We run the front desks of hotels, clinics and public offices for their owners. Much staff time there goes into greeting people and showing them the way. We need a reception greeting robot with a touch screen: a free-standing figure on wheels, with a head, arms and hands, that drives up to visitors, looks at them and leads them through the building.

It works indoors on hard floors, at up to 35 °C, among people who push it, lean on it and walk into it. Staff must be able to stop it by hand at once. It must stay put when stopped or without power, yet one person must be able to push a dead robot aside. It must notice stairs before it reaches them. It is seen from all sides, so no cables may show.

Our own technicians repair the robots on site with hand tools. They must reach battery, computer and motor electronics while the robot stands on its wheels.

Our software runs on a touch monitor that we already stock: 22 inch, landscape, 500 by 306 mm, 45 mm deep at its rear box, 4.3 kg, 12 V, with four M4 holes to VESA 100.

| Need | Target or limit |
|---|---|
| Volume | 100 a year |
| Width, depth, height | at most 650, 700 and 1,550 mm |
| Mass | at most 65 kg |
| Middle of screen above floor | 900 to 1,100 mm |
| Running time | 6 h at a mean 80 W |
| Speed on the level | at least 0.4 m/s |
| Ramp | 1:12, dry: climb, descend, stand |
| Head | turns 45° to either side within 1.5 s |
| Push on the screen | 60 N, any horizontal direction, without overturning or damage |
| Stability | a fifth of its own weight, pushed at screen height from any side |
| Weight on a hand | 200 N |
| Push on the base that stops it | at most 50 N |

# The design

## What a lobby does to it

The screen's middle goes 1,001 mm up, so 60 N there puts 60 N m on the base. I take 50 kg (490 N) for stability, where a light robot is worse off, and the permitted 65 kg (638 N) for the drives, where a heavy one is. On a 1:12 ramp 65 kg pulls with 638 / 12 = 53 N. A person leaning on a hand adds 200 N about 300 mm ahead of the axis.

## A narrow base under a high screen

Two driven wheels on the middle line, 440 mm apart, let the robot turn on the spot. They need props in front and behind. One castor at each end would do, but the tipping line from drive wheel to castor then passes only 140 mm from the centre of mass, and 140 / 1,001 × 490 = 69 N overturns the robot diagonally. Four castors, 209 mm ahead and behind and 76 mm to each side, move that line out to 163 mm, or 80 N.

These figures have the castors trailing inward by 20 mm, and the centre of mass an estimated 12 mm ahead of the axle. The 5.6 kg battery sits low at the rear, against the overhang of the screen.

A fifth of the weight on the diagonal would need a base 1.23 times as large, about 700 mm across, which is over the limit. At 572 mm it falls short. So the screen's middle must come down to 910 mm, with arms and chest sonar, in front of a flatter chest, and the base, with its wheels and castors, grow to 645 mm: 163 × 645 / 572 = 184 mm, and 184 / 910 = 0.20. That leaves 1 % for an estimated centre of mass, and nothing for the lean of over 1.5° before a lifted drive wheel, which drops 11 mm, leaves the floor. So the weight must also sit lower or farther back, which has to be worked out, and a pull at screen height must confirm it.

## Keeping the drive wheels down

Six wheels fixed to one plate would let the castors lift the drive wheels off an uneven floor. Sprung castors would let the screen sway at each touch. So the castors are fixed in height and each gearmotor hangs on a sprung steel arm. The spring gives 1.06 × (102 − 58) = 47 N, which the levers of 190 and 120 mm turn into 74 N at the wheel. The drive's own weight brings that to about 107 N.

The pivot is 49 mm up and 120 mm ahead, so braking takes only 49 / 120 = 0.41 of its force off the wheel. Both tyres then hold 0.6 × 214 / (1 + 0.41 × 0.6) = 103 N dry, and 57 N at a damp friction of 0.3, against the ramp's 53 N. Each wheel needs 53 × 0.075 / 2 = 2 N m, and its 60 W motor with 50:1 gearhead gives 7. At 60 rpm a 150 mm wheel runs at 0.47 m/s.

A rubber stop above each gearhead, 0.5 mm clear, lets the outer drive wheel prop the robot sideways. The price comes at a ramp's crest, where the wheels should rise about 9 mm and can rise only 3.5, so the robot rocks over them.

## A base that feels a touch

A bumper strip on the lower rim would sit 8 mm inside the skirt's widest place and miss a leg there. So skirts, panels and rim all hang on one aluminium ring on four rubber buffers, 16 N/mm together. Six microswitches open after about 2 mm. Halfway between two of them it takes 2.4 mm, or 38 N.

The ring gives way 10 mm fore and aft and 5 mm sideways, then its notches meet the deck posts. That cannot absorb a stop from full speed, which takes an estimated 80 mm. The robot therefore creeps at 0.1 m/s within 400 mm of anything that it sees or has mapped. A depth camera looks ahead, and four infrared sensors watch the floor about 160 mm ahead of the castors for stairs.

## Hands that only touch the screen

If the hands held the monitor, each push would go through 300 mm of forearm. Two 3 mm steel brackets carry it straight to the column instead, and the hands only touch it through pads.

The arms still have to bear 200 N. Glued plastic shells would peel at the wrist, so each arm has a steel core. The 18 mm C45 forearm bar sees 200 × 297 = 59 N m, or 104 MPa. Its M12 stem is the weak place. With the shoulder drawn up tight, the stem takes 59 N m / 9 mm = 6.6 kN, 95 MPa in its 9.4 mm relief, besides tightening and some bending. Loose, it would see 730 MPa and bend.

The 34 by 8 mm shoulder beam is twisted by 61 N m, which gives 99 MPa of shear, with 50 MPa of bending, together about 180 MPa. That is why it is S355 and not S235.

The column is two 30 by 30 by 2 mm tubes welded to a foot and to the beam. At 60 N on the screen it bends about 1 mm.

## A head with leads through its neck

A head set directly on a motor shaft would load a 5 mm shaft and leave no way for the display and camera leads. I use a hollow spindle with a 16 mm bore, in two 6805 bearings 65 mm apart, driven by a NEMA 17 stepper through a 3:1 toothed belt. The head's 1.4 kg at 100 mm radius, brought to 45° a second in 0.2 s, need 0.06 N m, and the drive gives 0.5. Hard stops stand at 50°.

## Skins for a hundred a year

Injection tools for shells this large are hard to justify at 100 sets. I vacuum-form them in 3 mm ABS and trim them by router. That asks for open shapes, so torso, skirt and head part at their widest line. Printed nylon strips inside the seams keep the halves flush. The hollow arms are rotocast PVC, and small shaped pieces are printed nylon. Plates and brackets are laser-cut and bent, and round pieces are turned.

## Stop, hold and push away

The battery holds 25.6 × 20 = 512 Wh. A latching button on the back cuts the wheel drives, the brakes' supply and the head motor, while the computer stays on. Spring-applied brakes then hold 8 N m a wheel. A second button opens them from its own cells, so a flat robot can be rolled with an estimated 35 N.

The leads rise between the column tubes, gripped by two rubber combs. Three of them cross the gap between chest and screen, where they would show from the side. A printed nylon trough, put on from below and taped to the monitor's back, hides them. A 60 mm fan in the rear hatch moves the heat out.

## Building it and opening it again

Deck and castor posts, buffers and bumper ring go on the chassis plate first, then rim, drives and castors from below, deck, column, head drive, chest, screen, the trough under its leads, back, arms and head. The skirts close it.

For repair, six screws free the rear skirt. Two thumb screws then release the battery, which slides out through the ring's 210 mm gap. Four more screws and one plug free the front skirt and bare the computer and motor drivers. With the rear skirt off, ten screws and one plug free the back shell. The drives come off downward, with the robot raised.

## Verdicts

- **Volume:** every process suits 100 a year. Not costed.
- **Size:** met, about 572 wide, 620 deep over the hands and 1,401 mm high.
- **Mass:** 50 kg is an estimate. To be weighed.
- **Screen height:** met, 1,001 mm.
- **Running time:** missed once the pack ages. A new one gives 512 / 80 = 6.4 h, but below 94 % of its capacity it falls short of 6 h. It must become a 25 Ah pack, which at 80 % of its capacity still gives 0.8 × 640 / 80 = 6.4 h, but is about 1.4 kg heavier and, at the same height and depth, about 238 mm wide. The ring's gap is 210 mm, so a wider way in and a larger tray between the rear stair sensors have to be worked out.
- **Speed:** met, 0.47 m/s.
- **Ramp:** grip and torque suffice when dry. Rocking at the crest is to be tested. A damp ramp has almost no reserve, so the robot takes every mapped ramp at a creep.
- **Head:** met by calculation, about 1.2 s.
- **60 N on the screen:** no overturning, since the worst diagonal takes 80 N. Pushed sideways, each bracket sees 30 N × 97 mm / 120 mm³ = 24 MPa. Whether the monitor itself bears it is to be tested. Castors begin to lift earlier, at about 58 N pushed backward and 46 N pushed forward. The robot then leans about 3°, until the arms of its drive wheels meet their lower stops, and may slide, since its tyres then bear less. But 60 N would overturn it there only with a centre of mass above 900 mm, and it lies far lower.
- **A fifth of its weight:** missed. It bears at most 0.20 backward, 0.18 forward and 0.16 on the worst diagonal, and the lean takes some off each.
- **200 N on a hand:** the robot doesn't tip, since 200 N × 157 mm = 31 N m about the worst line, against 490 N × 163 mm = 80 N m. The steel sections pass. The forearm's screwed joint and the printed hand are to be tested.
- **Bumper:** 38 N by calculation. To be tested, above all with pushes high on the skirt.
- **Stop, hold, push aside:** the one stop button sits on the back, so a second, in series, must go within reach from the front. Holding on the dry ramp is met: the tyres hold 103 N and the brakes 2 × 8 / 0.075 = 213 N, against 53 N. The 35 N is to be tested.
- **Stairs and 35 °C:** to be tested.
- **Access:** met with the battery as drawn. Ten screws free both skirts, and its 190 mm pass the 210 mm gap.
- **Hidden cables:** met. The trough hides the three short leads between chest and screen.
- **Monitor:** its VESA 100 holes and its 500 by 306 mm fit. The case also uses four M4 holes, 400 by 200 mm apart, and I assumed the places of sockets and key. The buyer has yet to confirm these.

Two weak spots remain. Hands and screen stand ahead of the base and feel nothing, so close up only a sonar guards that height. And the robot backs over sills of only about 4 mm, by estimate. Against the first, soft contact strips on the fronts and both sides of the hands and along the screen's lower edge and sides must stop the drives as the microswitches do. Their leads have no way yet past the forearm bars, which fill their holes in the arms, so that has to be worked out first. How soft the strips must be is to be tested at a creep. Against the second, the buyer has to name the highest sill on the robot's routes; above 4 mm, the castor wheels must grow.

The model that follows doesn't have the larger base, the lower screen, the contact strips, the second stop button or the larger battery yet. All five hold up its release.

design.py (build123d, millimetres) builds the pieces and their assembly, and ends with product, the parts list, where each made piece names the folder of its shop programs. Part 1 of 4:

FILE: design.py
"""Reception robot: two driven wheels, a turning head and fixed arms that cradle a touch screen. Front is -y, its left is +x."""
import math
from functools import cache

from build123d import *


SIDES = (1, -1)  # left, right
CLEAR = {3: 3.4, 4: 4.5, 5: 5.5, 6: 6.6, 8: 9}  # clearance holes for screws
BLIND = {3: 9, 4: 11, 5: 14, 8: 16, 10: 18}  # length of blind threads; their holes go 3 deeper
BOND = 0.15  # glue line
SEAM = 0.3  # each half shell stops this short of its parting
FAR = 800  # length of a cut that goes through everything

WALL = 3
BODY = [(272, 90), (279, 135), (283, 190), (280, 245), (270, 300), (249, 360), (216, 420), (184, 480), (160, 540), (150, 620)]  # radius, height
WAIST_R = BODY[-1][0]
CHEST = [(920, 151, -147, 150), (980, 153, -139, 149), (1030, 153, -128, 145), (1070, 148, -118, 137), (1105, 130, -108, 122), (1130, 106, -100, 104), (1150, 74, -77, 77)]  # height, half width, front, back
WAIST_TOP, TORSO_TOP = 860, 1138
SEAM_Z, SEAM_GAP = 388, 1.6
SKIRT_Z, SKIRT_LAP = 130, 0.2
TORSO_PLAY, TORSO_PLAY_Z = 1.8, 450  # the torso is this much slimmer than the aprons up to this height, so that the skirts pass over it
SKIRT_EDGE = [(0, 442), (-160, 366), (-292, 200)]  # arch from the flank to the dip, seen from the side
TORSO_RELIEF = [(190, SEAM_Z), (199, 425), (190, 466)]  # half width, height: the torso is cut back behind the skirt's peaks, so that they can give way
APRON_Z, APRON_Y = 204, 100  # where the apron ends under the skirt
RIM = [(278, 38), (274, 106), (265, 106), (263, 132)]  # radius, height
RIM_CORNERS = (6, 2, 7)
BUMPER_TRAVEL = (5, 10)  # skirts, aprons and rim ride on rubber as one bumper, which gives way this far to each side, and forward or back
BUMPER_RING, RING_GAP = (222, 254), 210  # its carrier: inner and outer radius, and the way out for the battery
BUFFER, BUFFER_R, BUFFER_ANGLE, BUFFER_THREAD = (20, 30), 233, 39, 7  # 4 N/mm each in shear
RIM_LUG, LUG_W, LUG_FOOT, LUG_SCREWS, LUG_NOTCH = (254, 259, 268), 40, 95, 24, (50, 4.5)  # RIM_LUG: radius of its back, its neck and its post; LUG_NOTCH: width and corner
BUMP_SWITCH, BUMP_SWITCH_R, BUMP_SWITCH_HOLES = (16, 28, 10.3), 230, ((5.15, 11.1), (-5.15, -11.1))  # V3 microswitch
BUMP_SWITCH_ANGLES, SWITCH_SETTING, NUT_PLATE = (338, 270, 202, 158, 90, 22), 2, (20, 32)  # three in front and three behind; each slides this far in and out, to set it
SHELL_BOLT_R = 241
SKIRT_TAB, SKIRT_TAB_R, SKIRT_SCREW_H = (22, 32), 232, 24  # width and height, inner end, height of the hole in its leg
FRONT_TABS, REAR_TABS = (238, 270, 302), (20, 58, 122, 160)  # angles; the battery slides out between the middle two at the rear
LAP, LAP_T, LAP_LUG, LAP_ANGLE, LAP_BOSS = (-18, 14), 4, 30, 20, (12, 10)  # strips behind the seams: from y to y; their lugs take screws this far round from the flank
TORSO_LAPS = {"lower": ((456, 700), (490, 660)), "upper": ((702, 1028), (820, 975))}  # from z to z, and the heights of the screws
SKIRT_LAP_Z, SKIRT_LAP_SCREW_Z, HEAD_LAP_T = (140, 384), 350, 3
FLANK_X, FLANK_EAR, FLANK_SCREWS, FLANK_AT = 266, 50, 28, (29, 195)  # the bumper ring's ears for the front skirt: outer face, width, screws and their middle
LIGHT_Z, LIGHT_W, LIGHT_T, LAMPS, LAMP = 114, 10, 4, 100, (9, 7, 2.5)  # 60 lamps a metre
SENSOR_WINDOW, SENSOR_Z, SENSOR_Y, SENSOR_LEAN = (72, 36), 272, -272, 10
PANE_T, PANE_PLAY, WINDOW_CORNER = 2, 0.4, 2
SENSOR_FRAME, SENSOR_APERTURE, SENSOR_BAFFLE, SENSOR_SCREWS, RANGING = (90, 52, 18), (62, 26), 3, 74, (62, 26, 14)
RANGING_AT, RANGING_DIP = (0, 5, -10), 10  # behind the window's middle; it looks this far below level
BIB = [(0, 649), (22, 700), (42, 750), (60, 800), (76, 855)]  # half width, height
BIB_T = 1.5
HATCH_Z, HATCH_T = 331, 2.5
HATCH_TUB, HATCH_FLOOR, HATCH_PLAY, HATCH_CORNER = (184, 66), 226, (BUMPER_TRAVEL[0] + 1, 2), 8
HATCH_SCREWS = (160, 36)
FAN, FAN_T, FAN_HOLES, FAN_X, GUARD_T = 60, 15, 50, 35, 1.6
SWITCH_AT, SONAR_AT, SONAR_D, SONAR_HOLE = (-17, -15), (-17, 17), 18, 18.5
FUSE_AT, FUSE_D, JACK_AT, JACK_D = (-52, 16), 14, (-52, -15), 24
JACK_FLANGE, JACK_HOLES, JACK_L = (26, 31, 2), ((9.5, 12), (-9.5, -12)), 24  # XLR socket, D size
SPEAKER_Z, SPEAKER, SPEAKER_HOLES, SPEAKER_Y, SPEAKER_CONE = (696, 760), 57, 47, 133, 50
GRILLE_D, GRILLE_RINGS = 4, ((0, 1), (9, 6), (17, 12))  # radius and holes of each ring
STOP_Z, PANEL_HOLE = 850, 22.5  # 22 mm panel hole, close above the upper stay, which takes the blow
RELEASE_Z = 910  # the button that frees the brakes
CHEST_SONAR_Z, CHEST_SONAR_L = 822, 16  # it looks ahead under the screen, between the hands
BACK_PLUG_Y, BACK_PLUG_D, BACK_PLUG_L = 75, 16, (12, 36)  # GX16 socket in the lower stay: length under it, and of the plug over it
LEAD_HOLE_Z, LEAD_HOLE = 886, 46  # the screen's leads leave the chest here
NOTCH_X, NOTCH_D = 155, 20  # way out for the shoulder beam

# Neck and head
NECK_FOOT = TORSO_TOP + 1  # clear of the shells, which slide out under it
NECK = [(100, NECK_FOOT + WALL), (54, NECK_FOOT + WALL), (52, 1179)]  # radius, height
NECK_CORNERS, NECK_BORE = (3, 5), 34
HEAD = [(134, 54, 1248, 1312, 2.9), (128, 75, 1231, 1330, 2.8), (114, 93, 1214, 1353, 2.6), (88, 112, 1197, 1377, 2.45), (48, 128, 1185, 1395, 2.3), (0, 134, 1181, 1401, 2.3)]  # ahead of the ears, half width, chin, crown, fullness
HEAD_FLAT, HEAD_CORNER, HEAD_BORE = 128, 15, 68
FACE, FACE_Z = (127, 76), 1279
EAR_D, EAR_Z, EAR_T, EAR_HOLE = 96, 1278, 3, 10
EAR_GROMMET, EAR_GROMMET_X, PEG_D, BARB = (12.5, 1, 4), 133.8, 6, 0.8  # diameter and thickness of its lips, and its groove
FACE_FRAME, FACE_APERTURE, FACE_SCREWS, FACE_BOSS = (134, 86), (108, 60), (140, 44), 10
DISPLAY, DISPLAY_Y, DISPLAY_Z = (121, 76, 7), -115, 1271  # 5 inch panel
CAMERA, CAMERA_Z, MICROPHONES, SOUND_HOLE = (60, 7, 5), 1313, 44, 2
SPINDLE_TOP, HEAD_BRACKET_T, HEAD_BRACKET_FRONT = 1200, 3, -99
HEAD_BRACKET = [(HEAD_BRACKET_FRONT, 1311), (HEAD_BRACKET_FRONT, 1238), *[(y, SPINDLE_TOP + HEAD_BRACKET_T / 2) for y in (-58, 58)],
                *[(HEAD_FLAT - WALL - HEAD_BRACKET_T / 2, z) for z in (1262, 1305)]]  # its middle line
HEAD_BRACKET_W, HEAD_SCREWS, HEAD_SCREW_Z = 44, 24, 1290

ARM_X, ARM_TOP, ELBOW_Z, TOE_IN = 204, 1034, 813, 5.5
ARM_R, ELBOW_R, ELBOW_BEND, CUFF, ARM_CORNER = 47, 44, 50, 66, 6
FOREARM_R, WRIST_R, WRIST = 41, 25, 238
HAND_D, HAND_T, HAND_AT, HAND_TILT, HAND_WALL = 65, 52, (305, 12), 15, 2.5  # HAND_AT: ahead of and above the elbow
CAP_R, CAP_H, CAP_WALL = 44, 46, 2
CAP_PLAY, MAGNET, MAGNET_GAP = 0.4, (10, 3), 0.1
ARM_FLANGE, ARM_BOLTS, ARM_BAR, ARM_BAR_END, ARM_BAR_HOLE = 76, 36, (25, 16), 14, 32
FOREARM_BAR, FOREARM_HOLE, FOREARM_THREAD, FOREARM_RELIEF, TOMMY_HOLE, HAND_SOCKET, HAND_RIB = 18, 18.5, (12, 19), (9.4, 4), 6, 40, 3

# Screen
SCREEN, SCREEN_AT, SCREEN_LEAN = (516, 320, 33), (0, -224, 1001), 27
CASE_T, BEZEL_T, PICTURE = 1.5, 5, (477, 286)
SCREEN_KEY, SCREEN_KEY_AT, SCREEN_KEY_PLAY = (20, 6, 5), (-30, -23), 0.3  # length, width and height of the key in the lower edge; its x and depth
MONITOR, MONITOR_BOX, MONITOR_DEPTH = (500, 306), (255, 181), 50
VESA, CASE_SCREWS, SOCKETS_AT = 100, (400, 200), -78  # VESA 100, and the M4 holes in the monitor's frame
BRACKET_T, BRACKET_WEB, CHEEK_Z, CHEEK_H, CHEEK_BOLTS, CHEEK_SLOT = 3, 126, 975, 80, 60, 8
CHEEK_PAD_W, CHEEK_NOTCH = 20, 16
LEAD_COVER, LEAD_COVER_FLANGE, LEAD_COVER_Y, LEAD_COVER_GAP = (60, 44, 2), 6, -88, 3  # LEAD_COVER: width, height and wall; it starts this low on the monitor's back, and ends this far from the round of the waist

# Chassis
THIN, PLATE, THICK, BEAM_T = 2, 4, 6, 8  # sheet thicknesses
PLATE_D, PLATE_Z = 490, 130
PLATE_TOP = PLATE_Z + PLATE
RING_Z = PLATE_TOP + BUFFER[1]
RING_TOP = RING_Z + PLATE
WHEEL_D, WHEEL_W, TRACK, TYRE_T, WHEEL_WEB, WHEEL_NOTCH = 150, 40, 440, 12, 6, (197, 124)
AXLE_Z = WHEEL_D / 2
HUB_X, HUB_L, HUB_D, HUB_FLANGE, HUB_FLANGE_T, WHEEL_PCD = 196, 26.5, 24, 56, 8, 42
MOTOR_X, MOTOR, MOTOR_PCD, MOTOR_BOSS, SHAFT, SHAFT_L, KEY, KEY_L, KEYWAY = 190, 80, 94, 34, 12, 32, 4, 20, 1.8  # 80 mm gearhead face
GEARHEAD_L, MOTOR_L, BRAKE_L, ENCODER_L, RATIO = 55, 57, 30, 18, 50  # 0.47 m/s
PIVOT_Y, PIVOT_D, BUSH_D, BUSH_FLANGE, PIVOT_PLAY = -120, 10, 12, 1.5, 0.5
SWING_W, SWING_FACE, SWING_NOSE, SWING_WEB, SWING_CORNER = 80, 88, 36, 30, 8
PIVOT_Z = AXLE_Z - (SWING_FACE - SWING_NOSE) / 2  # low and far ahead, so that braking takes little load off the wheel
PIVOT_X, PIVOT_W = MOTOR_X + PLATE - SWING_W / 2, SWING_W + 2 * (BUSH_FLANGE + PIVOT_PLAY + PLATE)
PIVOT_L, PIVOT_EAR, PIVOT_BOLTS, CLIP_GROOVE, CLIP_PLAY, PIN_END = 40, 15, (44, 20), (8, 1.1), 0.4, 3.5
SPRING_AT, SEAT_Z, SEAT, SEAT_SLOT = (170, 70), 72, (42, 36), (15, 12)
SPRING_D, SPRING_WIRE, SPRING_COILS, SPRING_FREE, GUIDE, GUIDE_L = 16, 1.5, 16, 102, 10, 80
BUMP_STOP, BUMP_STOP_X, BUMP_STOP_STUD = (25, 12), 165, (8, 20)  # rubber over each gearhead, 200 N/mm, through which the drive wheels prop the robot sideways
BUMP_STOP_GAP, BUMP_STOP_SQUEEZE = 0.5, 3  # it is set this far clear while the robot stands on a flat floor
GUIDE_HEAD, GUIDE_THREAD, GUIDE_HOLE = (16, 7), (8, 13), 8.4  # shoulder screw ISO 7379
CASTOR_R, CASTOR_ANGLE = 222, 70  # as far out as they can swivel inside the moving rim, and well ahead and behind, against a push on the screen
CASTOR_H, CASTOR_D, TRAIL, CASTOR_STEM, CASTOR_POST, CASTOR_BOLTS = 70, 50, 20, (10, 15), 40, 22
BATTERY, BATTERY_Y = (190, 120, 128), 146
TRAY_L, TRAY_W, TRAY_LIP, STRAP_W, STRAP_BOLTS = 240, 104, 28, 60, (222, 36)
RUNNER, RUNNER_X = (20, 108, 3), 38  # the battery slides on two of these, over the heads of the castors' screws
GATE, GATE_SCREWS, GATE_NOTCH = (26, 44), (76, 16), (40, 9)  # foot and height; span and place of the screws, and of the notch for the rear bump switch's nut plate
BATTERY_PAD, PAD_SQUEEZED = (80, 15, 3), 2.5  # felt, on the gate and inside the strap
STRAP_H = RUNNER[2] + BATTERY[2] + PAD_SQUEEZED
GATE_Y = BATTERY_Y + BATTERY[1] / 2 + PAD_SQUEEZED
DRIVER, DRIVER_AT, DRIVER_HOLES = (80, 62, 27), (56, -160), 92
GROMMET_AT, GROMMET, GROMMET_BORE = (42, -90), 22, 16
DROP_SENSOR, DROP_HOLES, DROP_DIP, DROP_AT = (29, 13, 13), 37, 40, 18  # it looks this far below level, out between skirt and rim, and sits this far up its bracket
DROP_BRACKET, DROP_FOOT = (46, 26), (-7, 11)  # width and slope; the foot's ends, from its screws
DROP_R, DROP_ANGLE, DROP_BOLTS = 224.5, 55, 24
FOOT, FOOT_Y, FOOT_BOLTS, GUSSET = (200, 150), 5, (174, 124), (44, 100)
TUBE, TUBE_WALL, UPRIGHT_X, UPRIGHT_Y = 30, 2, 60, 15
FOOT_TOP, BEAM_Z, BEAM_TOP = PLATE_TOP + THICK, ARM_TOP + BEAM_T, ARM_TOP + 2 * BEAM_T
BEAM_MIDDLE, BEAM_W, BEAM_END, CABLE_WAY = (170, 112), 34, 72, (56, 44)
STAY_Z, STAY_T, STAY_W, STAY_TAB, STAY_FRONT, BLOCK, BLOCK_SCREWS = (650, 826), 4, 44, 20, -134, (44, 22), 24
COMB, COMB_SLIT, COMB_GRIP, LANES = (68, 56, 3), (52, 0.6), 0.6, (1, 11, 21)  # LANES: y of the rows of leads in the column
RISERS = {"monitor supply": (-16, 0, 5), "picture": (0, 0, 6), "touch": (16, 0, 4), "face": (-16, 1, 4.5), "camera": (0, 1, 3.5), "face supply": (16, 1, 3.5),
          "home": (-23, 2, 3), "chest sonar": (-8, 2, 3), "stepper": (16, 2, 4.5)}  # x, lane and diameter
DECK_Z, DECK_D, DECK_T, DECK_POSTS, POST_D, DECK_EAR = 280, 470, 3, (312, 312), 12, 26
DECK_TOP = DECK_Z + DECK_T
COMPUTER, COMPUTER_AT, COMPUTER_HOLES = (136, 120, 44), (0, -150), (152, 90)
CONVERTER, CONVERTER_AT, CONVERTER_HOLES = (60, 74, 32), (-160, -62), (0, 88)
FUSE_BLOCK, FUSE_BLOCK_AT, FUSE_BLOCK_HOLES = (76, 56, 30), (-72, 126), (90, 0)
CONTACTOR, CONTACTOR_AT, CONTACTOR_HOLES = (40, 44, 46), (-165, 52), (0, 58)
RESISTOR, RESISTOR_AT, RESISTOR_HOLES = (28, 50, 15), (-124, 37), (0, 64)
CHARGE_FUSE, CHARGE_FUSE_AT, CHARGE_FUSE_HOLES = (30, 36, 16), (0, 178), (44, 0)
AMPLIFIER, AMPLIFIER_AT, AMPLIFIER_HOLES = (64, 50, 22), (64, 128), (78, 0)
CELL_BOX, CELL_BOX_AT, CELL_BOX_HOLES = (76, 42, 22), (150, 106), (0, 56)
BOARD, BOARD_AT, BOARD_HOLES, BOARD_STANDOFF, BOARD_USB = (100, 140, 1.6), (162, 0), (90, 130), 10, (0, -70)
BOARD_PLUGS = {"supply": (-41, 54), "fan": (-41, 43), "stop": (-41, 33), "coil": (-41, 23), "stepper": (-41, 11), "home": (-41, -2), "left drive": (-41, -19), "right drive": (-41, -41),
               "left brake": (-21, -58), "right brake": (-30, -58), "light": (41, 43), "front left drop": (41, -48), "front right drop": (41, -15), "rear left drop": (41, 54), "rear right drop": (41, -3),
               "front bumper": (41, -26), "rear bumper": (41, -36), "sonar": (41, 32), "gauge": (41, 10), "charger": (41, 21),
               "chest sonar": (30, -45), "cells": (30, -58), "release": (21, -58)}
TERMINAL, TERMINAL_IN, BATTERY_LEADS, GLAND_AT, KEY_Z, MONITOR_PORTS = 6, 9, (-30, -10, 10, 30), 95, 19, (-16, 0, 16)
PORTS = {"supply": (-54, 14), "sound": (54, 14), "board": (54, 30), "picture": (0, 30), "touch": (16, 30), "face": (-16, 14), "camera": (0, 14), "face supply": (16, 14)}  # x and height on the computer's back
FRONT_PORT = (54, 14)  # USB for the ranging module
CLINCH = {3: (4.2, 6.3, 1.5), 4: (5.4, 7.9, 2)}  # shank, body and height of a clinch nut

# Head drive
NECK_POSTS, NECK_POST, NECK_PLATE = (88, 88), 45, (104, 140)
NECK_PLATE_Z = BEAM_TOP + NECK_POST
NECK_PLATE_TOP, HOUSING_TOP = NECK_PLATE_Z + PLATE, NECK[-1][1] - WALL
BEARING, HOUSING_D, HOUSING_LIP, HOUSING_BOLT_R, HOUSING_BOLTS, COLLAR_BOLTS = (25, 37, 7), 56, 5, 23.5, (-10, 50, 130, 190), (30, 150, 270)  # ball bearing 6805
SPINDLE_Z, SPINDLE_HEAD, SPINDLE_SHOULDER, SPINDLE_BORE, SPINDLE_PCD, SPINDLE_FLAT = NECK_PLATE_Z - 35, 32, 28, 16, 24, (1, 12)
OUTER_SPACER, INNER_SPACER = (36, 32), (28, 26)  # drawn tube
STEPPER_Y, STEPPER, STEPPER_HOLES, STEPPER_PILOT, STEPPER_SHAFT = 60, (42, 34), 31, 22, (5, 24)  # NEMA 17
MOTOR_PLATE, MOTOR_PLATE_SCREWS, MOTOR_WINDOW = (70, 50), (56, 28), (40, 46)
TAKE_UP = 3  # the motor plate slides this far each way, to fit and tension the belt
TEETH, BELT_PITCH, BELT_W, BELT_T, BELT_Z = (60, 20), 3, 9, 1.3, NECK_PLATE_Z - 16  # HTD 246-3M
PULLEY_TOP, PULLEY_HUB, SET_SCREW_Z = BELT_W / 2 + 2.5, (44, 12), (BELT_Z - 12, BELT_Z + 10)
PAN, PAN_STOP, STOP_PIN_R, STOP_PIN, HOME_Y = 45, 50, 22, (6, 24), -42.5

FROM_BELOW, FROM_BACK, FROM_FRONT = Rot(180, 0, 0), Rot(-90, 0, 0), Rot(90, 0, 0)  # turn a screw's head to that side
ON_SCREEN = Pos(SCREEN_AT) * Rot(90 - SCREEN_LEAN, 0, 0)
ON_SENSOR = Pos(0, SENSOR_Y, SENSOR_Z) * Rot(90 - SENSOR_LEAN, 0, 0)
RANGING_SEAT = Pos(RANGING_AT) * Rot(SENSOR_LEAN + RANGING_DIP, 0, 0)  # in the sensor frame
DROP_SEAT = Pos(DROP_FOOT[1], 0, THIN / 2) * Rot(0, 90 + DROP_DIP, 0) * Pos(-DROP_AT, 0, THIN / 2) * Rot(0, 0, 90)  # on its bracket; z is the sensor's beam
ON_HATCH = Pos(0, HATCH_FLOOR, HATCH_Z) * FROM_FRONT  # z points into the robot
ON_KEY = Pos(SCREEN_KEY_AT[0], -SCREEN[1] / 2, SCREEN_KEY_AT[1]) * FROM_FRONT  # on the screen's case; z points out of its lower edge
ON_ARM = {s: Pos(s * ARM_X, 0, ELBOW_Z) * Rot(0, 0, -s * TOE_IN) for s in SIDES}
ON_AXLE = {s: Pos(0, 0, AXLE_Z) * Rot(0, s * 90, 0) for s in SIDES}  # z points outward


def grid(width, depth, at=(0, 0)):
    """The corners of a hole pattern; a size of 0 gives a pair."""
    return [(at[0] + x, at[1] + y) for x in sorted({width / 2, -width / 2}, reverse=True) for y in sorted({depth / 2, -depth / 2})]


def ring(radius, angles, at=(0, 0)):
    return [(at[0] + radius * math.cos(math.radians(a)), at[1] + radius * math.sin(math.radians(a))) for a in angles]


def quarters(angle):
    """An angle from the flank in all four quarters: front left, front right, rear left, rear right."""
    return -angle, 180 + angle, angle, 180 - angle


def round_plate(radius, angles):
    """Places round the robot's axis; x points outward."""
    return [Rot(0, 0, a) * Pos(radius, 0, 0) for a in angles]


def holes_at(places, points):
    return [tuple((place * Pos(p)).position)[:2] for place in places for p in points]


CROSS = (45, 135, 225, 315)
RIM_BORE = PLATE_D + 2 * BUMPER_TRAVEL[1]
CASTORS, ON_CASTORS, ON_DROPS = ring(CASTOR_R, quarters(CASTOR_ANGLE)), round_plate(CASTOR_R, quarters(CASTOR_ANGLE)), round_plate(DROP_R, quarters(DROP_ANGLE))
BUFFERS, ON_LUGS, ON_BUMP_SWITCHES = ring(BUFFER_R, quarters(BUFFER_ANGLE)), round_plate(0, quarters(BUFFER_ANGLE)), round_plate(BUMP_SWITCH_R, BUMP_SWITCH_ANGLES)
LUG_HOLES = grid(0, LUG_SCREWS, ((RIM_LUG[0] + RIM_LUG[2]) / 2, 0))
RIM_SCREWS, DROP_SCREWS = holes_at(ON_LUGS, LUG_HOLES), holes_at(ON_DROPS, grid(0, DROP_BOLTS))
BUMP_STOPS, THUMB_SCREWS = grid(2 * BUMP_STOP_X, 0), grid(GATE_SCREWS[0], 0, (0, GATE_Y + GATE_SCREWS[1]))
SHELL_BOLTS = ring(SHELL_BOLT_R, FRONT_TABS + REAR_TABS)
CASTOR_SCREWS = holes_at(ON_CASTORS, grid(0, CASTOR_BOLTS))
BUMP_SWITCH_SCREWS = holes_at(ON_BUMP_SWITCHES, BUMP_SWITCH_HOLES)
PIVOT_HOLES = [p for s in SIDES for p in grid(*PIVOT_BOLTS, (s * PIVOT_X, PIVOT_Y))]
DRIVER_SCREWS = [p for s in SIDES for p in grid(DRIVER_HOLES, 0, (s * DRIVER_AT[0], DRIVER_AT[1]))]
FLANK_HOLES = grid(FLANK_SCREWS, 0, FLANK_AT)
JACK_SCREWS = [(JACK_AT[0] + x, JACK_AT[1] - y) for x, y in JACK_HOLES]
GUIDES = [(s * SPRING_AT[0], SPRING_AT[1]) for s in SIDES]
GROMMETS = [(s * GROMMET_AT[0], GROMMET_AT[1]) for s in SIDES]
DECK_SCREWS = [*grid(*COMPUTER_HOLES, COMPUTER_AT), *grid(*CONVERTER_HOLES, CONVERTER_AT), *grid(*FUSE_BLOCK_HOLES, FUSE_BLOCK_AT), *grid(*CONTACTOR_HOLES, CONTACTOR_AT),
               *grid(*RESISTOR_HOLES, RESISTOR_AT), *grid(*CHARGE_FUSE_HOLES, CHARGE_FUSE_AT), *grid(*AMPLIFIER_HOLES, AMPLIFIER_AT), *grid(*CELL_BOX_HOLES, CELL_BOX_AT)]
ARM_HOLES = [p for s in SIDES for p in ring(ARM_BOLTS / math.sqrt(2), [a - s * TOE_IN for a in CROSS], (s * ARM_X, 0))]
NECK_POST_AT = grid(*NECK_POSTS, (0, UPRIGHT_Y))
GRILLE = [p for z in SPEAKER_Z for r, n in GRILLE_RINGS for p in ring(r, range(0, 360, 360 // n), (0, z))]
CHEEK_X = UPRIGHT_X + TUBE / 2 + THICK + BRACKET_T / 2 + 0.05
PULLEY_R = [n * BELT_PITCH / math.tau - 0.38 for n in TEETH]  # over the teeth
HATCH_OPENING = tuple(v + 2 * (HATCH_T + play) for v, play in zip(HATCH_TUB, HATCH_PLAY))
HUB_SEAT = (TRACK - WHEEL_WEB) / 2 - HUB_X
STAY_BACK = math.sqrt((WAIST_R - WALL) ** 2 - (STAY_TAB / 2) ** 2) - 0.05
BRACKET_AT = (ON_SCREEN * Pos(0, 0, -MONITOR_DEPTH)).position
STANDING, HANGING = (Align.CENTER, Align.CENTER, Align.MIN), (Align.CENTER, Align.CENTER, Align.MAX)


def bore(points, diameter, plane=Plane.XY):
    """Holes right through the part that is being built, square to the plane."""
    add([Solid.make_cylinder(diameter / 2, 4 * FAR, Plane(plane.from_local_coords((*p, -2 * FAR)), x_dir=plane.x_dir, z_dir=plane.z_dir)) for p in points], mode=Mode.SUBTRACT)


# Outer forms, from which the shells are cut

def body_line():
    return Edge.make_spline([Vector(p) for p in BODY], tangents=[Vector(0.18, 1).normalized(), Vector(0, 1)])


@cache
def belly(inset=0.0):
    """The vase below the waist, inset from the white surface."""
    line = body_line()
    points = [line @ (k / 30) + (line % (k / 30)).rotate(Axis.Z, 90) * inset for k in range(31)]
    with BuildPart() as form:
        with BuildSketch(Plane.XZ):
            with BuildLine():
                Spline(*points)
                Polyline(points[-1], (0, points[-1].Y), (0, points[0].Y), points[0])
            make_face()
        revolve(axis=Axis.Z)
    return form.part


def inner_radius(z, inset):
    return (belly(inset) & Face.make_rect(FAR, FAR, Plane.XY.offset(z))).bounding_box().max.X


def oval(along, half, low, high, mid, fullness, plane):
    """A closed section, widest at mid; a fullness of 2 is an ellipse."""
    points = []
    for c, s in ring(1, range(0, 360, 15)):
        k = (abs(c) ** fullness + abs(s) ** fullness) ** (-1 / fullness)
        points.append(plane.from_local_coords((half * c * k, mid + (high - mid if s > 0 else mid - low) * s * k, along)))
    return points


def lofted(sections):
    return Solid.make_loft([Wire([Edge.make_spline(points, periodic=True, parameters=list(range(len(points) + 1)))]) for points in sections])


def parallel(form, inset, axis):
    """A loft at an even distance inside another; its ends stay flat."""
    skin = form.faces().sort_by(SortBy.AREA)[-1]
    sections = [[skin.position_at(u / 24, v / 36) - skin.normal_at(u / 24, v / 36) * inset for u in range(24)] for v in range(37)]
    for end in (0, -1):
        level = sum(p.dot(axis) for p in sections[end]) / 24
        sections[end] = [p + axis * (level - p.dot(axis)) for p in sections[end]]
    return lofted(sections)


@cache
def torso(inset=0.0):
    """From below the seam, through the round waist, to the flatter chest and the shoulders."""
    if inset:
        return parallel(torso(), inset, Vector(0, 0, 1))
    fade = lambda z: math.cos(math.pi / 2 * max(z - TORSO_PLAY_Z, 0) / (BODY[-1][1] - TORSO_PLAY_Z)) ** 2
    flare = [(p.X - TORSO_PLAY * fade(p.Y), p.Y) for p in (body_line() @ (k / 18) for k in range(7, 19))]
    rows = [(z, r, -r, r) for r, z in flare] + [(z, WAIST_R, -WAIST_R, WAIST_R) for z in range(BODY[-1][1] + 40, WAIST_TOP + 1, 40)] + CHEST
    return lofted([oval(*row, 0, 2, Plane.XY) for row in rows])


@cache
def head(inset=0.0):
    """The egg of the head, before its face and back are flattened; both halves come off one tool."""
    if inset:
        return parallel(head(), inset, Vector(0, 1, 0))
    rows = HEAD + [(-ahead, *sizes) for ahead, *sizes in HEAD[-2::-1]]  # the back repeats the face
    return lofted([oval(ahead, half, chin, crown, (chin + crown) / 2, fullness, Plane.XZ) for ahead, half, chin, crown, fullness in rows])


def slab(y, z, width=FAR):
    """The room between two values of y and two of z."""
    return Solid.make_box(width, y[1] - y[0], z[1] - z[0], Plane((-width / 2, y[0], z[0])))


@cache
def hat(outline, corners, inset=0.0):
    """A turned form with a flat top and rounded corners, inset from its outer face."""
    with BuildPart() as form:
        with BuildSketch(Plane.XZ) as section:
            foot = [(outline[0][0] + 2 * WALL * (outline[0][1] == outline[1][1]), outline[0][1])]
            right = [(foot[0][0], outline[0][1] - 4 * WALL), *foot, *outline[1:]]
            Polygon(*right, *[(-r, z) for r, z in reversed(right)], align=None)
            for (r, z), radius in zip(outline[1:], corners):
                fillet([v for v in section.vertices() if abs(abs(v.X) - r) + abs(v.Y - z) < 0.01], radius)
            if inset:
                offset(amount=-inset)
            split(bisect_by=Plane.YZ)
        revolve(axis=Axis.Z)
    return form.part


@cache
def upper_arm(inset=0.0):
    """Origin where the axes of upper arm and forearm cross."""
    top, r = ARM_TOP - ELBOW_Z - inset, ELBOW_R - inset
    with BuildPart() as form:
        with BuildSketch(Plane.XY.offset(ELBOW_BEND)):
            Circle(r)
        revolve(axis=Axis((0, -ELBOW_BEND, ELBOW_BEND), (-1, 0, 0)), revolution_arc=90)
        with Locations((0, 0, ELBOW_BEND)):
            Cone(r, ARM_R - inset, top - ELBOW_BEND, align=STANDING)
        with BuildSketch(Plane.XZ.offset(ELBOW_BEND)):
            Circle(r)
        extrude(amount=CUFF - ELBOW_BEND - inset)
        fillet([*form.faces().sort_by(Axis.Z)[-1].edges(), *form.faces().filter_by(Plane.XZ).sort_by(Axis.Y)[0].edges()], ARM_CORNER - inset)
    return form.part


@cache
def forearm(inset=0.0):
    """Along z, from the cuff to the wrist."""
    with BuildPart() as form:
        with Locations((0, 0, inset)):
            Cone(FOREARM_R - inset, WRIST_R - inset, WRIST - CUFF - 2 * inset, align=STANDING)
        fillet(form.edges().filter_by(GeomType.CIRCLE), ARM_CORNER - inset)
    return form.part


@cache
def hand(inset=0.0):
    """A flattened ball on a tapering wrist; origin in the wrist's end, fingers toward -y."""
    centre = (0, WRIST - HAND_AT[0], HAND_AT[1])
    with BuildPart() as form:
        with BuildSketch(Plane(centre, x_dir=(0, 1, 0), z_dir=(1, 0, 0)).rotated((HAND_TILT, 0, 0))) as section:
            Ellipse(HAND_T / 2 - inset, HAND_D / 2 - inset)
            split(bisect_by=Plane.XZ)
        revolve(axis=Axis(centre, Vector(0, 1, 0).rotate(Axis.X, HAND_TILT)))
        with BuildSketch(Plane.XZ.offset(inset)):
            Circle(WRIST_R - 2 - inset)
        with BuildSketch(Plane.XZ.offset(-centre[1] - 4)):
            with Locations((0, HAND_AT[1] / 2)):
                Circle(WRIST_R - 9 - inset)
        loft()
    return form.part


# Shells

def make_rim():
    with BuildPart() as rim:
        add(hat(tuple(RIM), RIM_CORNERS))
        add(hat(tuple(RIM), RIM_CORNERS, WALL), mode=Mode.SUBTRACT)
        split(bisect_by=Plane.XY.offset(RIM[0][1]))
        bore([(0, 0)], RIM_BORE)
        with BuildSketch():  # notches for the lugs
            with Locations(ON_LUGS):
                RectangleRounded(RIM_LUG[1], *LUG_NOTCH, align=(Align.MIN, Align.CENTER))
        extrude(amount=FAR, mode=Mode.SUBTRACT)
    return rim.part


def make_rim_lug():
    """Hangs from the bumper ring. The rim's shoulder rests on its foot, and is bonded to it. x is the radius."""
    back, neck, post = RIM_LUG
    lip = RIM[-1][1] + 0.5
    with BuildPart() as lug:
        with Locations((back, 0, LUG_FOOT)):
            Box(LUG_W, LUG_W, RIM[-1][1] - RIM_CORNERS[-1] - 1 - LUG_FOOT, align=(Align.MIN, Align.CENTER, Align.MIN))
        add(Rot(0, 0, 90) * hat(tuple(RIM), RIM_CORNERS, WALL + BOND), mode=Mode.INTERSECT)
        with BuildSketch(Plane.XZ):
            Polygon((back, LUG_FOOT), (neck - BOND, LUG_FOOT), (neck - BOND, lip), (post, lip + post - neck), (post, RING_Z), (back, RING_Z), align=None)
        extrude(amount=LUG_W / 2, both=True)
        with Locations(Plane.XY.offset(RING_Z)):
            with Locations(LUG_HOLES):
                Hole(5 / 2, 9)
    return lug.part


def seat_on(form, z, side=1):
    """Where a screw that goes into a lap bears on the outside of a form; z points outward."""
    way = Vector(side, 0, 0).rotate(Axis.Z, side * LAP_ANGLE)
    point, normal = max(form.faces().sort_by(SortBy.AREA)[-1].find_intersection_points(Axis((0, 0, z), way)), key=lambda hit: hit[0].dot(way))
    return Plane(point, z_dir=normal)


def torso_seats(side):
    return [seat_on(torso(), z, side) for _, heights in TORSO_LAPS.values() for z in heights]


def skirt_seat(side):
    return seat_on(belly(-SKIRT_LAP - WALL), SKIRT_LAP_SCREW_Z, side)


def lap(room, inner, heights, seats):
    """A strip inside the left seam. It is bonded to the front half; the rear half slides over it and is screwed to inserts in its lugs."""
    with BuildPart() as strip:
        with BuildSketch(Plane.YZ):
            with Locations((sum(LAP) / 2, sum(heights) / 2)):
                RectangleRounded(LAP[1] - LAP[0], heights[1] - heights[0], 3)
            for seat in seats:
                reach = seat.origin.Y + LAP_BOSS[1]
                with Locations((reach / 2, seat.origin.Z)):
                    RectangleRounded(reach, LAP_LUG, 8)
        extrude(amount=FAR)
        add(inner, mode=Mode.SUBTRACT)
        with Locations([seat.offset(-WALL - 1) for seat in seats]):
            Cylinder(LAP_BOSS[0] / 2, LAP_BOSS[1] - 1, align=HANGING)
        add(room, mode=Mode.INTERSECT)
        with Locations(seats):
            Hole(5 / 2, WALL + 2 * LAP_BOSS[1])
    return strip.part


@cache
def torso_lap(which):
    heights, screws = TORSO_LAPS[which]
    return lap(torso(WALL + BOND), torso(WALL + BOND + LAP_T), heights, [seat_on(torso(), z) for z in screws])


def mirrored(left):
    with BuildPart() as right:
        add(left)
        mirror(about=Plane.YZ, mode=Mode.REPLACE)
    return right.part


def make_left_lower_lap():
    return torso_lap("lower")


def make_right_lower_lap():
    return mirrored(make_left_lower_lap())


@cache
def make_left_upper_lap():
    with BuildPart() as strip:
        add(torso_lap("upper"))
        bore(grid(0, CHEEK_BOLTS, (UPRIGHT_Y, CHEEK_Z)), CHEEK_NOTCH, Plane.YZ)  # way for the screen's screws and their driver
    return strip.part


def make_right_upper_lap():
    return mirrored(make_left_upper_lap())


@cache
def make_left_skirt_lap():
    """Its block is screwed to the bumper ring's ear from the side, where the rear skirt then covers the screws."""
    room, inner = (Rot(0, 0, 60) * belly(BOND - SKIRT_LAP + t) for t in (0, LAP_T))
    with BuildPart() as strip:
        with BuildSketch(Plane.YZ.offset(FLANK_X)):
            with Locations(FLANK_AT):
                RectangleRounded(FLANK_EAR + 4, 24, 4)
        extrude(amount=FAR)
        add(belly(1), mode=Mode.INTERSECT)
        add(lap(room, inner, SKIRT_LAP_Z, [skirt_seat(1)]))
        bore(FLANK_HOLES, CLEAR[5], Plane.YZ)  # a size larger, to set the skirt's gap
        with BuildSketch(Plane.YZ.offset(FLANK_X + LAP_T)):
            with Locations(FLANK_HOLES):
                Circle(6)
        extrude(amount=FAR, mode=Mode.SUBTRACT)
    return strip.part


def make_right_skirt_lap():
    return mirrored(make_left_skirt_lap())


@cache
def make_front_skirt():  # the skirt parts at the flanks to come off the forming tool
    with BuildPart() as skirt:
        add(belly(-SKIRT_LAP - WALL))
        add(slab((-FAR, -SEAM), (SKIRT_Z, SKIRT_EDGE[0][1] + 10)), mode=Mode.INTERSECT)
        add(belly(-SKIRT_LAP), mode=Mode.SUBTRACT)
        with BuildSketch(Plane.YZ):
            with BuildLine():
                ThreePointArc(*SKIRT_EDGE)
                Polyline(SKIRT_EDGE[-1], (SKIRT_EDGE[-1][0], FAR), (0, FAR), SKIRT_EDGE[0])
            make_face()
        extrude(amount=FAR, both=True, mode=Mode.SUBTRACT)
    return skirt.part


@cache
def tab_leg():
    """The middle of a skirt tab's leg, at its screw; z points outward, square to the skirt's wall, and y up along it."""
    low, high = (inner_radius(RING_TOP + SKIRT_SCREW_H + h, -SKIRT_LAP) for h in (-10, 10))
    return Plane(((low + high) / 2 - STAY_T / 2 - 0.35, 0, RING_TOP + SKIRT_SCREW_H), x_dir=(0, 1, 0), z_dir=(20, 0, low - high))


def skirt_screw_seats():
    """On the outside of the rear skirt, which is formed facing the front."""
    return [Rot(0, 0, a + 180) * tab_leg().offset(STAY_T / 2 + WALL + 0.45).location for a in REAR_TABS] + [Rot(0, 0, 180) * skirt_seat(s).location for s in SIDES]


def make_rear_skirt():
    """The same form, screwed on from outside; it opens the base, and bares the screws of the front skirt."""
    with BuildPart() as skirt:
        add(make_front_skirt())
        with Locations(skirt_screw_seats()):
            Cylinder(CLEAR[4] / 2, 4 * WALL, mode=Mode.SUBTRACT)
    return skirt.part


def apron(opening, height, corner):
    """The white panel in the skirt's dip, with one opening."""
    with BuildPart() as panel:
        add(belly())
        add(slab((-FAR, -APRON_Y), (APRON_Z, SEAM_Z - SEAM_GAP / 2)), mode=Mode.INTERSECT)
        add(belly(WALL), mode=Mode.SUBTRACT)
        with BuildSketch(Plane.XZ):
            with Locations((0, height)):
                RectangleRounded(*opening, corner)
        extrude(amount=FAR, mode=Mode.SUBTRACT)
    return panel.part


def make_front_apron():
    return apron(SENSOR_WINDOW, SENSOR_Z, WINDOW_CORNER)


def make_rear_apron():
    return apron(HATCH_OPENING, HATCH_Z, HATCH_CORNER)


def torso_half(y):
    with BuildPart() as half:
        add(torso())
        add(slab(y, (SEAM_Z + SEAM_GAP / 2, TORSO_TOP)), mode=Mode.INTERSECT)
        add(torso(WALL), mode=Mode.SUBTRACT)
        bore([(s * NOTCH_X, BEAM_Z + BEAM_T / 2) for s in SIDES], NOTCH_D, Plane.XZ)
        with BuildSketch(Plane.XZ):
            with BuildLine():
                ThreePointArc(*TORSO_RELIEF)
                Polyline(TORSO_RELIEF[-1], (FAR, TORSO_RELIEF[-1][1]), (FAR, SEAM_Z), TORSO_RELIEF[0])
            make_face()
            mirror(about=Plane.YZ)
        extrude(amount=FAR, both=True, mode=Mode.SUBTRACT)
    return half.part


def make_chest_shell():  # the torso parts at its flanks to come off the forming tool
    with BuildPart() as shell:
        add(torso_half((-FAR, -SEAM)))
        with BuildSketch(Plane.XZ):
            with Locations(grid(2 * CHEEK_X, 0, (0, CHEEK_Z))):
                SlotCenterToCenter(CHEEK_H, CHEEK_SLOT, rotation=90)
            with Locations((0, LEAD_HOLE_Z)):
                Circle(LEAD_HOLE / 2)
            with Locations((0, CHEST_SONAR_Z)):
                Circle(SONAR_HOLE / 2)
        extrude(amount=FAR, mode=Mode.SUBTRACT)
    return shell.part


def make_back_shell():
    with BuildPart() as shell:
        add(torso_half((SEAM, FAR)))
        bore(GRILLE, GRILLE_D, Plane.XZ)
        bore([(0, STOP_Z), (0, RELEASE_Z)], PANEL_HOLE, Plane.XZ)
        bore([(0, z - STAY_TAB) for z in STAY_Z], CLEAR[4], Plane.XZ)
        with Locations([seat for s in SIDES for seat in torso_seats(s)]):
            Cylinder(CLEAR[4] / 2, 4 * WALL, mode=Mode.SUBTRACT)
    return shell.part


def make_bib():
    with BuildPart() as bib:
        with BuildSketch(Plane.XZ):
            with BuildLine():
                for s in SIDES:
                    Spline(*[(s * x, z) for x, z in BIB])
                Line(BIB[-1], (-BIB[-1][0], BIB[-1][1]))
            make_face()
        extrude(amount=FAR, dir=(0, -1, 0))
        Cylinder(WAIST_R + BOND + BIB_T, 2 * TORSO_TOP, mode=Mode.INTERSECT)
        Cylinder(WAIST_R + BOND, 2 * TORSO_TOP, mode=Mode.SUBTRACT)
        bore([(0, CHEST_SONAR_Z)], SONAR_HOLE, Plane.XZ)
    return bib.part


def make_neck():
    with BuildPart() as neck:
        add(hat(tuple(NECK), NECK_CORNERS))
        add(hat(tuple(NECK), NECK_CORNERS, WALL), mode=Mode.SUBTRACT)
        Cylinder(NECK[0][0], 3 * TORSO_TOP, mode=Mode.INTERSECT)
        split(bisect_by=Plane.XY.offset(NECK_FOOT - 0.01))
        bore([(0, 0)], NECK_BORE)
        bore(ring(HOUSING_BOLT_R, COLLAR_BOLTS), CLEAR[3])
    return neck.part


@cache
def head_room(inset=0.0):
    """The head with its flat face and back."""
    with BuildPart() as form:
        add(head(inset))
        add(slab((inset - HEAD_FLAT, HEAD_FLAT - inset), (0, 2 * EAR_Z)), mode=Mode.INTERSECT)
        fillet(form.faces().filter_by(Plane.XZ).edges(), HEAD_CORNER - inset)
    return form.part


def head_half(s):
    """s is -1 for the face and 1 for the back of the head."""
    with BuildPart() as half:
        add(head_room())
        add(slab(sorted((s * SEAM, s * FAR)), (0, 2 * EAR_Z)), mode=Mode.INTERSECT)
        add(head_room(WALL), mode=Mode.SUBTRACT)
        Cylinder(HEAD_BORE / 2, SPINDLE_TOP + 10, align=STANDING, mode=Mode.SUBTRACT)
        bore([(0, EAR_Z)], EAR_HOLE, Plane.YZ)
    return half.part


def make_face_shell():  # the head parts at its ears to come off the forming tool
    with BuildPart() as shell:
        add(head_half(-1))
        with BuildSketch(Plane.XZ):
            with Locations((0, FACE_Z)):
                RectangleRounded(*FACE, WINDOW_CORNER)
        extrude(amount=FAR, mode=Mode.SUBTRACT)
    return shell.part


def make_head_back():
    with BuildPart() as shell:
        add(head_half(1))
        bore(grid(HEAD_SCREWS, 0, (0, HEAD_SCREW_Z)), CLEAR[4], Plane.XZ)
    return shell.part


def make_head_lap():
    """Bonded inside the face shell's edge; the back of the head slides over it."""
    with BuildPart() as strip:
        add(slab(LAP, (0, 2 * EAR_Z)))
        add(head(WALL + BOND), mode=Mode.INTERSECT)
        add(head(WALL + BOND + HEAD_LAP_T), mode=Mode.SUBTRACT)
        Box(HEAD_BORE + 8, FAR, SPINDLE_TOP + 10, align=STANDING, mode=Mode.SUBTRACT)
        with BuildSketch(Plane.YZ):  # room for the ears' grommets
            with Locations((LAP[1], EAR_Z)):
                SlotCenterToCenter(2 * LAP[1], EAR_GROMMET[0] + 3)
        extrude(amount=FAR, both=True, mode=Mode.SUBTRACT)
    return strip.part


def make_ear():
    with BuildPart() as ear:
        with BuildSketch(Plane.YZ):
            with Locations((0, EAR_Z)):
                Circle(EAR_D / 2)
        extrude(amount=FAR)
        add(head(-EAR_T), mode=Mode.INTERSECT)
        add(head(-SEAM), mode=Mode.SUBTRACT)
        with BuildSketch(Plane.YZ.offset(EAR_GROMMET_X + EAR_GROMMET[1])):  # room for the lip of its grommet
            with Locations((0, EAR_Z)):
                Circle(EAR_GROMMET[0] / 2 + SEAM)
        extrude(amount=-2 * WALL, mode=Mode.SUBTRACT)
        with BuildSketch(Plane.XZ.shift_origin((EAR_GROMMET_X, 0, EAR_Z))):  # barbed peg
            shank, root, behind = PEG_D / 2 + 0.1, EAR_GROMMET[1] + 0.5, -EAR_GROMMET[2] - EAR_GROMMET[1]
            Polygon((root, 0), (root, shank), (behind, shank), (behind, PEG_D / 2 + BARB), (behind - 1, PEG_D / 2 + BARB), (behind - 5, shank - 1), (behind - 5, 0), align=None)
        revolve(axis=Axis((0, 0, EAR_Z), (1, 0, 0)))
    return ear.part


def make_shoulder_cap():
    """Origin in its rim; the shoulder beam enters from -x."""
    with BuildPart() as cap:
        with BuildSketch(Plane.XZ):
            with BuildLine():
                rise, inner, seat = CAP_H - CAP_R, CAP_R - CAP_WALL, ARM_FLANGE / 2 + CAP_PLAY
                RadiusArc((CAP_R, rise), (0, CAP_H), -CAP_R)
                Line((0, CAP_H), (0, CAP_H - CAP_WALL))
                RadiusArc((0, CAP_H - CAP_WALL), (inner, rise), inner)
                Polyline((inner, rise), (seat, rise), (seat, 0.6), (seat + 0.6, 0), (CAP_R, 0), (CAP_R, rise))
            make_face()
        revolve(axis=Axis.Z)
        with Locations((-CAP_R, 0, 0)):
            Box(CAP_R, BEAM_W + 6, 4 * BEAM_T + 2, mode=Mode.SUBTRACT)
        with Locations((0, 0, 2 * BEAM_T + 1)):  # boss for the magnet that holds it to the beam
            Cylinder(MAGNET[0] / 2 + CAP_WALL, CAP_H - 2 * BEAM_T - 1 - CAP_WALL * 0.7, align=STANDING)
            Cylinder(MAGNET[0] / 2 + BOND, MAGNET[1] + MAGNET_GAP + BOND - 1, align=STANDING, mode=Mode.SUBTRACT)
    return cap.part


def make_upper_arm():
    with BuildPart() as arm:
        add(upper_arm())
        add(upper_arm(WALL), mode=Mode.SUBTRACT)
        with Locations((0, 0, ARM_TOP - ELBOW_Z)):
            Hole(ARM_BAR_HOLE / 2, 2 * WALL)
        with Locations(Plane.XZ.offset(CUFF)):
            Hole(FOREARM_HOLE / 2, 2 * WALL)
    return arm.part

def make_forearm():
    with BuildPart() as arm:
        add(forearm())
        add(forearm(WALL), mode=Mode.SUBTRACT)
        bore([(0, 0)], FOREARM_HOLE)
    return arm.part


def make_hand():
    with BuildPart() as ribs:  # they tie the wrist to the socket, so that the hand's load goes into the forearm bar
        with BuildSketch(Plane.XZ):
            for angle in CROSS[:2]:
                Rectangle(HAND_D, HAND_RIB, rotation=angle)
        extrude(amount=HAND_SOCKET)
        add(hand(HAND_WALL / 2), mode=Mode.INTERSECT)
    with BuildPart() as part:
        add(hand())
        add(hand(HAND_WALL), mode=Mode.SUBTRACT)
        add(ribs.part)
        with BuildSketch(Plane.XZ):  # socket for the forearm bar
            Circle(FOREARM_BAR / 2 + WALL)
        extrude(amount=HAND_SOCKET)
        with Locations(Plane.XZ.reverse()):  # its bore with a lead-in, and holes that let the powder out
            CounterSinkHole(FOREARM_BAR / 2 + BOND, FOREARM_BAR / 2 + 0.8, HAND_SOCKET + 1, 90)
            with PolarLocations(16, 4):
                Hole(2.5, 2 * HAND_WALL)
    return part.part


def make_hatch():
    """A sunk panel for fan, switch, fuse, charge socket and rear sonar. It stays on the deck, and the rear apron slides over it."""
    with BuildPart() as hatch:
        with BuildSketch(Plane.XZ.offset(HATCH_T - HATCH_FLOOR)):
            with Locations((0, HATCH_Z)):
                RectangleRounded(*(v + 2 * HATCH_T for v in HATCH_TUB), 4 + HATCH_T)
        extrude(amount=-FAR)
        add(belly(-1), mode=Mode.INTERSECT)
        with BuildSketch(Plane(ON_HATCH)):
            RectangleRounded(*HATCH_TUB, 4)
        extrude(amount=-FAR, mode=Mode.SUBTRACT)
        with BuildSketch(Plane(ON_HATCH)):
            with Locations(*[(FAN_X + x, 0) for x in range(-18, 19, 6)]):
                SlotOverall(FAN - 10, 3.5, rotation=90)
        extrude(amount=2 * HATCH_T, mode=Mode.SUBTRACT)
        for points, d in ((grid(*HATCH_SCREWS), CLEAR[4]), (grid(FAN_HOLES, FAN_HOLES, (FAN_X, 0)), CLEAR[4]), ([SWITCH_AT], PANEL_HOLE), ([FUSE_AT], FUSE_D + 0.5),
                          ([SONAR_AT], SONAR_HOLE), ([JACK_AT], JACK_D), (JACK_SCREWS, CLEAR[3])):
            bore(points, d, Plane(ON_HATCH))
    return hatch.part


def pane(size, sound_holes=()):
    with BuildPart() as part:
        with BuildSketch():
            RectangleRounded(*size, WINDOW_CORNER)
        extrude(amount=PANE_T)
        if sound_holes:
            bore(sound_holes, SOUND_HOLE)
    return part.part


def make_sensor_window():
    return pane((SENSOR_WINDOW[0] - PANE_PLAY, SENSOR_WINDOW[1] - 3 * PANE_PLAY))


def make_face_window():
    return pane([v - PANE_PLAY for v in FACE], grid(MICROPHONES, 0, (0, CAMERA_Z - FACE_Z)))


def make_sensor_frame():
    """Bonded behind the front apron; the window sits on its face and the ranging module in a tilted pocket. A baffle parts emitter and lens."""
    with BuildPart() as frame:
        Box(*SENSOR_FRAME, align=HANGING)
        add(ON_SENSOR.inverse() * belly(WALL + BOND), mode=Mode.INTERSECT)
        Box(SENSOR_WINDOW[0] - 2, SENSOR_WINDOW[1] - 3, SENSOR_FRAME[2], align=HANGING)
        with Locations(grid((SENSOR_APERTURE[0] + SENSOR_BAFFLE) / 2, 0)):
            Box((SENSOR_APERTURE[0] - SENSOR_BAFFLE) / 2, SENSOR_APERTURE[1], FAR, mode=Mode.SUBTRACT)
        with BuildSketch(Plane(RANGING_SEAT)):
            Rectangle(RANGING[0] + 1, RANGING[1] + 1)
            SlotOverall(SENSOR_SCREWS + 9, 9)
        extrude(amount=-SENSOR_FRAME[2], mode=Mode.SUBTRACT)
        with Locations(Plane(RANGING_SEAT).reverse()):
            with Locations(grid(SENSOR_SCREWS, 0)):
                Hole(2.3 / 2, 7)
    return frame.part


def make_face_frame():
    """Bonded behind the face; carries window, camera and display, and is screwed to the head bracket."""
    back = HEAD_BRACKET_FRONT - HEAD_BRACKET_T / 2
    with BuildPart() as frame:
        with BuildSketch(Plane.XZ.offset(-DISPLAY_Y)):
            with Locations((0, FACE_Z)):
                RectangleRounded(*FACE_FRAME, 8)
        extrude(amount=20)
        with BuildSketch(Plane.XZ.offset(-back)):
            with Locations(grid(*FACE_SCREWS, (0, FACE_Z))):
                Circle(FACE_BOSS / 2)
        extrude(amount=30)
        add(head_room(WALL + BOND), mode=Mode.INTERSECT)
        with Locations((0, DISPLAY_Y, DISPLAY_Z + 3)):
            Box(FACE_APERTURE[0], 40, FACE_APERTURE[1], mode=Mode.SUBTRACT)
        with Locations((0, DISPLAY_Y, CAMERA_Z)):
            Box(CAMERA[0] + 1, 2 * CAMERA[2], CAMERA[1] + 1, mode=Mode.SUBTRACT)
        bore([(0, CAMERA_Z), *grid(MICROPHONES, 0, (0, CAMERA_Z))], 5, Plane.XZ)  # lens and microphones
        with Locations(Plane.XZ.offset(-back).reverse()):
            with Locations([(x, -z) for x, z in grid(*FACE_SCREWS, (0, FACE_Z))]):
                Hole(5 / 2, 9)
    return frame.part


def make_chest_block():
    with BuildPart() as block:
        with BuildSketch(Plane.XZ.offset(-STAY_FRONT)):
            RectangleRounded(*BLOCK, 3)
        extrude(amount=20)
        Cylinder(WAIST_R - WALL - BOND, FAR, mode=Mode.INTERSECT)
        with Locations(Plane.XZ.offset(-STAY_FRONT).reverse()):
            with Locations(grid(BLOCK_SCREWS, 0)):
                Hole(5 / 2, 9)
    return block.part


def make_speaker_mount():
    with BuildPart() as mount:
        with BuildSketch(Plane.XZ.offset(-SPEAKER_Y)):
            RectangleRounded(SPEAKER + 2, SPEAKER + 2, 6)
            Circle(SPEAKER_CONE / 2, mode=Mode.SUBTRACT)
        extrude(amount=-20)
        Cylinder(WAIST_R - WALL - BOND, FAR, mode=Mode.INTERSECT)
        with Locations(Plane.XZ.offset(-SPEAKER_Y)):
            with Locations(grid(SPEAKER_HOLES, SPEAKER_HOLES)):
                Hole(2.3 / 2, 9)
    return mount.part


# Sheet metal and frame

def folded(points, thickness, plane=Plane.XZ):
    """The section of a bent sheet about its middle line; the inside radius is one thickness."""
    with BuildSketch(plane) as section:
        with BuildLine():
            FilletPolyline(*points, radius=1.5 * thickness)
        trace(line_width=thickness)
    return section.sketch


def make_chassis_plate():
    with BuildPart() as plate:
        with BuildSketch() as outline:
            Circle(PLATE_D / 2)
            with Locations(grid(PLATE_D, 0)):
                RectangleRounded(PLATE_D - 2 * WHEEL_NOTCH[0], WHEEL_NOTCH[1], 8, mode=Mode.SUBTRACT)
            fillet([v for v in outline.vertices() if abs(v.X) > TRACK / 2 and abs(v.Y) > 1], 5)
            with Locations(ON_BUMP_SWITCHES):
                with Locations(*BUMP_SWITCH_HOLES):
                    SlotCenterToCenter(2 * SWITCH_SETTING, CLEAR[3], mode=Mode.SUBTRACT)
        extrude(amount=PLATE)
        bore(PIVOT_HOLES + BUFFERS, CLEAR[6])
        bore(grid(*DECK_POSTS), CLEAR[5])
        bore(grid(*FOOT_BOLTS, (0, FOOT_Y)) + CASTOR_SCREWS, CLEAR[8])
        bore(GROMMETS, GROMMET)
        bore(GUIDES, GUIDE_HOLE)
        bore(DRIVER_SCREWS + DROP_SCREWS + THUMB_SCREWS + grid(*STRAP_BOLTS, (0, BATTERY_Y)), 4)  # tapped, like all holes of a screw's own size
        bore(BUMP_STOPS, BUMP_STOP_STUD[0])
    return plate.part


def make_bumper_ring():
    """Stands on four rubber buffers, and carries skirts and rim. Its notches round the deck posts end the bumper's travel."""
    inner, outer = BUMPER_RING
    x, ear = FLANK_X - PLATE / 2, FLANK_AT[1] - RING_Z + 12
    with BuildPart() as carrier:
        with BuildSketch():
            Circle(outer)
            with Locations(ON_LUGS):
                RectangleRounded(RIM_LUG[2] + 1, LUG_W, 4, align=(Align.MIN, Align.CENTER))
            Circle(inner, mode=Mode.SUBTRACT)
            Rectangle(RING_GAP, FAR, align=(Align.CENTER, Align.MIN), mode=Mode.SUBTRACT)
            with Locations(grid(*DECK_POSTS)):
                SlotOverall(*(POST_D + 2 * travel for travel in BUMPER_TRAVEL[::-1]), rotation=90, mode=Mode.SUBTRACT)
        extrude(amount=PLATE)
        for s in SIDES:
            extrude(folded([(s * (outer - 20), PLATE / 2), (s * x, PLATE / 2), (s * x, ear)], PLATE, Plane.XZ.offset(-FLANK_AT[0])), FLANK_EAR / 2, both=True)
        bore(BUFFERS, CLEAR[6])
        bore(SHELL_BOLTS + RIM_SCREWS, CLEAR[4])
        bore([(y, z - RING_Z) for y, z in FLANK_HOLES], CLINCH[4][0], Plane.YZ)
    return carrier.part


def make_nut_plate():
    """Lies on the chassis plate, over the slots in which a bump switch is set."""
    with BuildPart() as plate:
        with BuildSketch():
            RectangleRounded(*NUT_PLATE, 3)
        extrude(amount=PLATE)
        bore(BUMP_SWITCH_HOLES, 3)
    return plate.part


def make_castor_post():
    """The castor's stem is screwed into its foot, and two screws hold it under the chassis plate."""
    with BuildPart() as post:
        Cylinder(CASTOR_POST / 2, PLATE_Z - CASTOR_H, align=STANDING)
        chamfer(post.edges().filter_by(GeomType.CIRCLE), 0.5)
        with Locations(Plane.XY.reverse()):
            Hole(CASTOR_STEM[0] / 2, BLIND[10])
            Hole(8.5 / 2, BLIND[10] + 5)
        with Locations(Plane.XY.offset(PLATE_Z - CASTOR_H)):
            with Locations(grid(0, CASTOR_BOLTS)):
                Hole(8 / 2, BLIND[8])
                Hole(6.8 / 2, BLIND[8] + 5)
    return post.part


def make_drop_bracket():
    """The drop sensor hangs under its slope. Origin between its screws, x is the radius."""
    knee = (DROP_FOOT[1], THIN / 2)
    with BuildPart() as bracket:
        extrude(folded([(DROP_FOOT[0], THIN / 2), knee, *ring(DROP_BRACKET[1], [90 - DROP_DIP], knee)], THIN), DROP_BRACKET[0] / 2, both=True)
        fillet(bracket.edges().filter_by(Axis.Z).group_by(Axis.X)[0], 5)
        bore(grid(0, DROP_BOLTS), CLEAR[4])
        with Locations(DROP_SEAT):
            with Locations(grid(DROP_HOLES, 0)):
                Hole(3 / 2, THIN)
    return bracket.part


def make_pivot_bracket():
    """Origin on the pivot."""
    x, top = (PIVOT_W - PLATE) / 2, PLATE_Z - PIVOT_Z - PLATE / 2
    with BuildPart() as bracket:
        extrude(folded([(-x, -PIVOT_EAR), (-x, top), (x, top), (x, -PIVOT_EAR)], PLATE), PIVOT_L / 2, both=True)
        fillet(bracket.edges().filter_by(Axis.X).group_by(Axis.Z)[0], PIVOT_EAR - 3)
        bore([(0, 0)], PIVOT_D, Plane.YZ)
        bore(grid(*PIVOT_BOLTS), CLEAR[6])
    return bracket.part
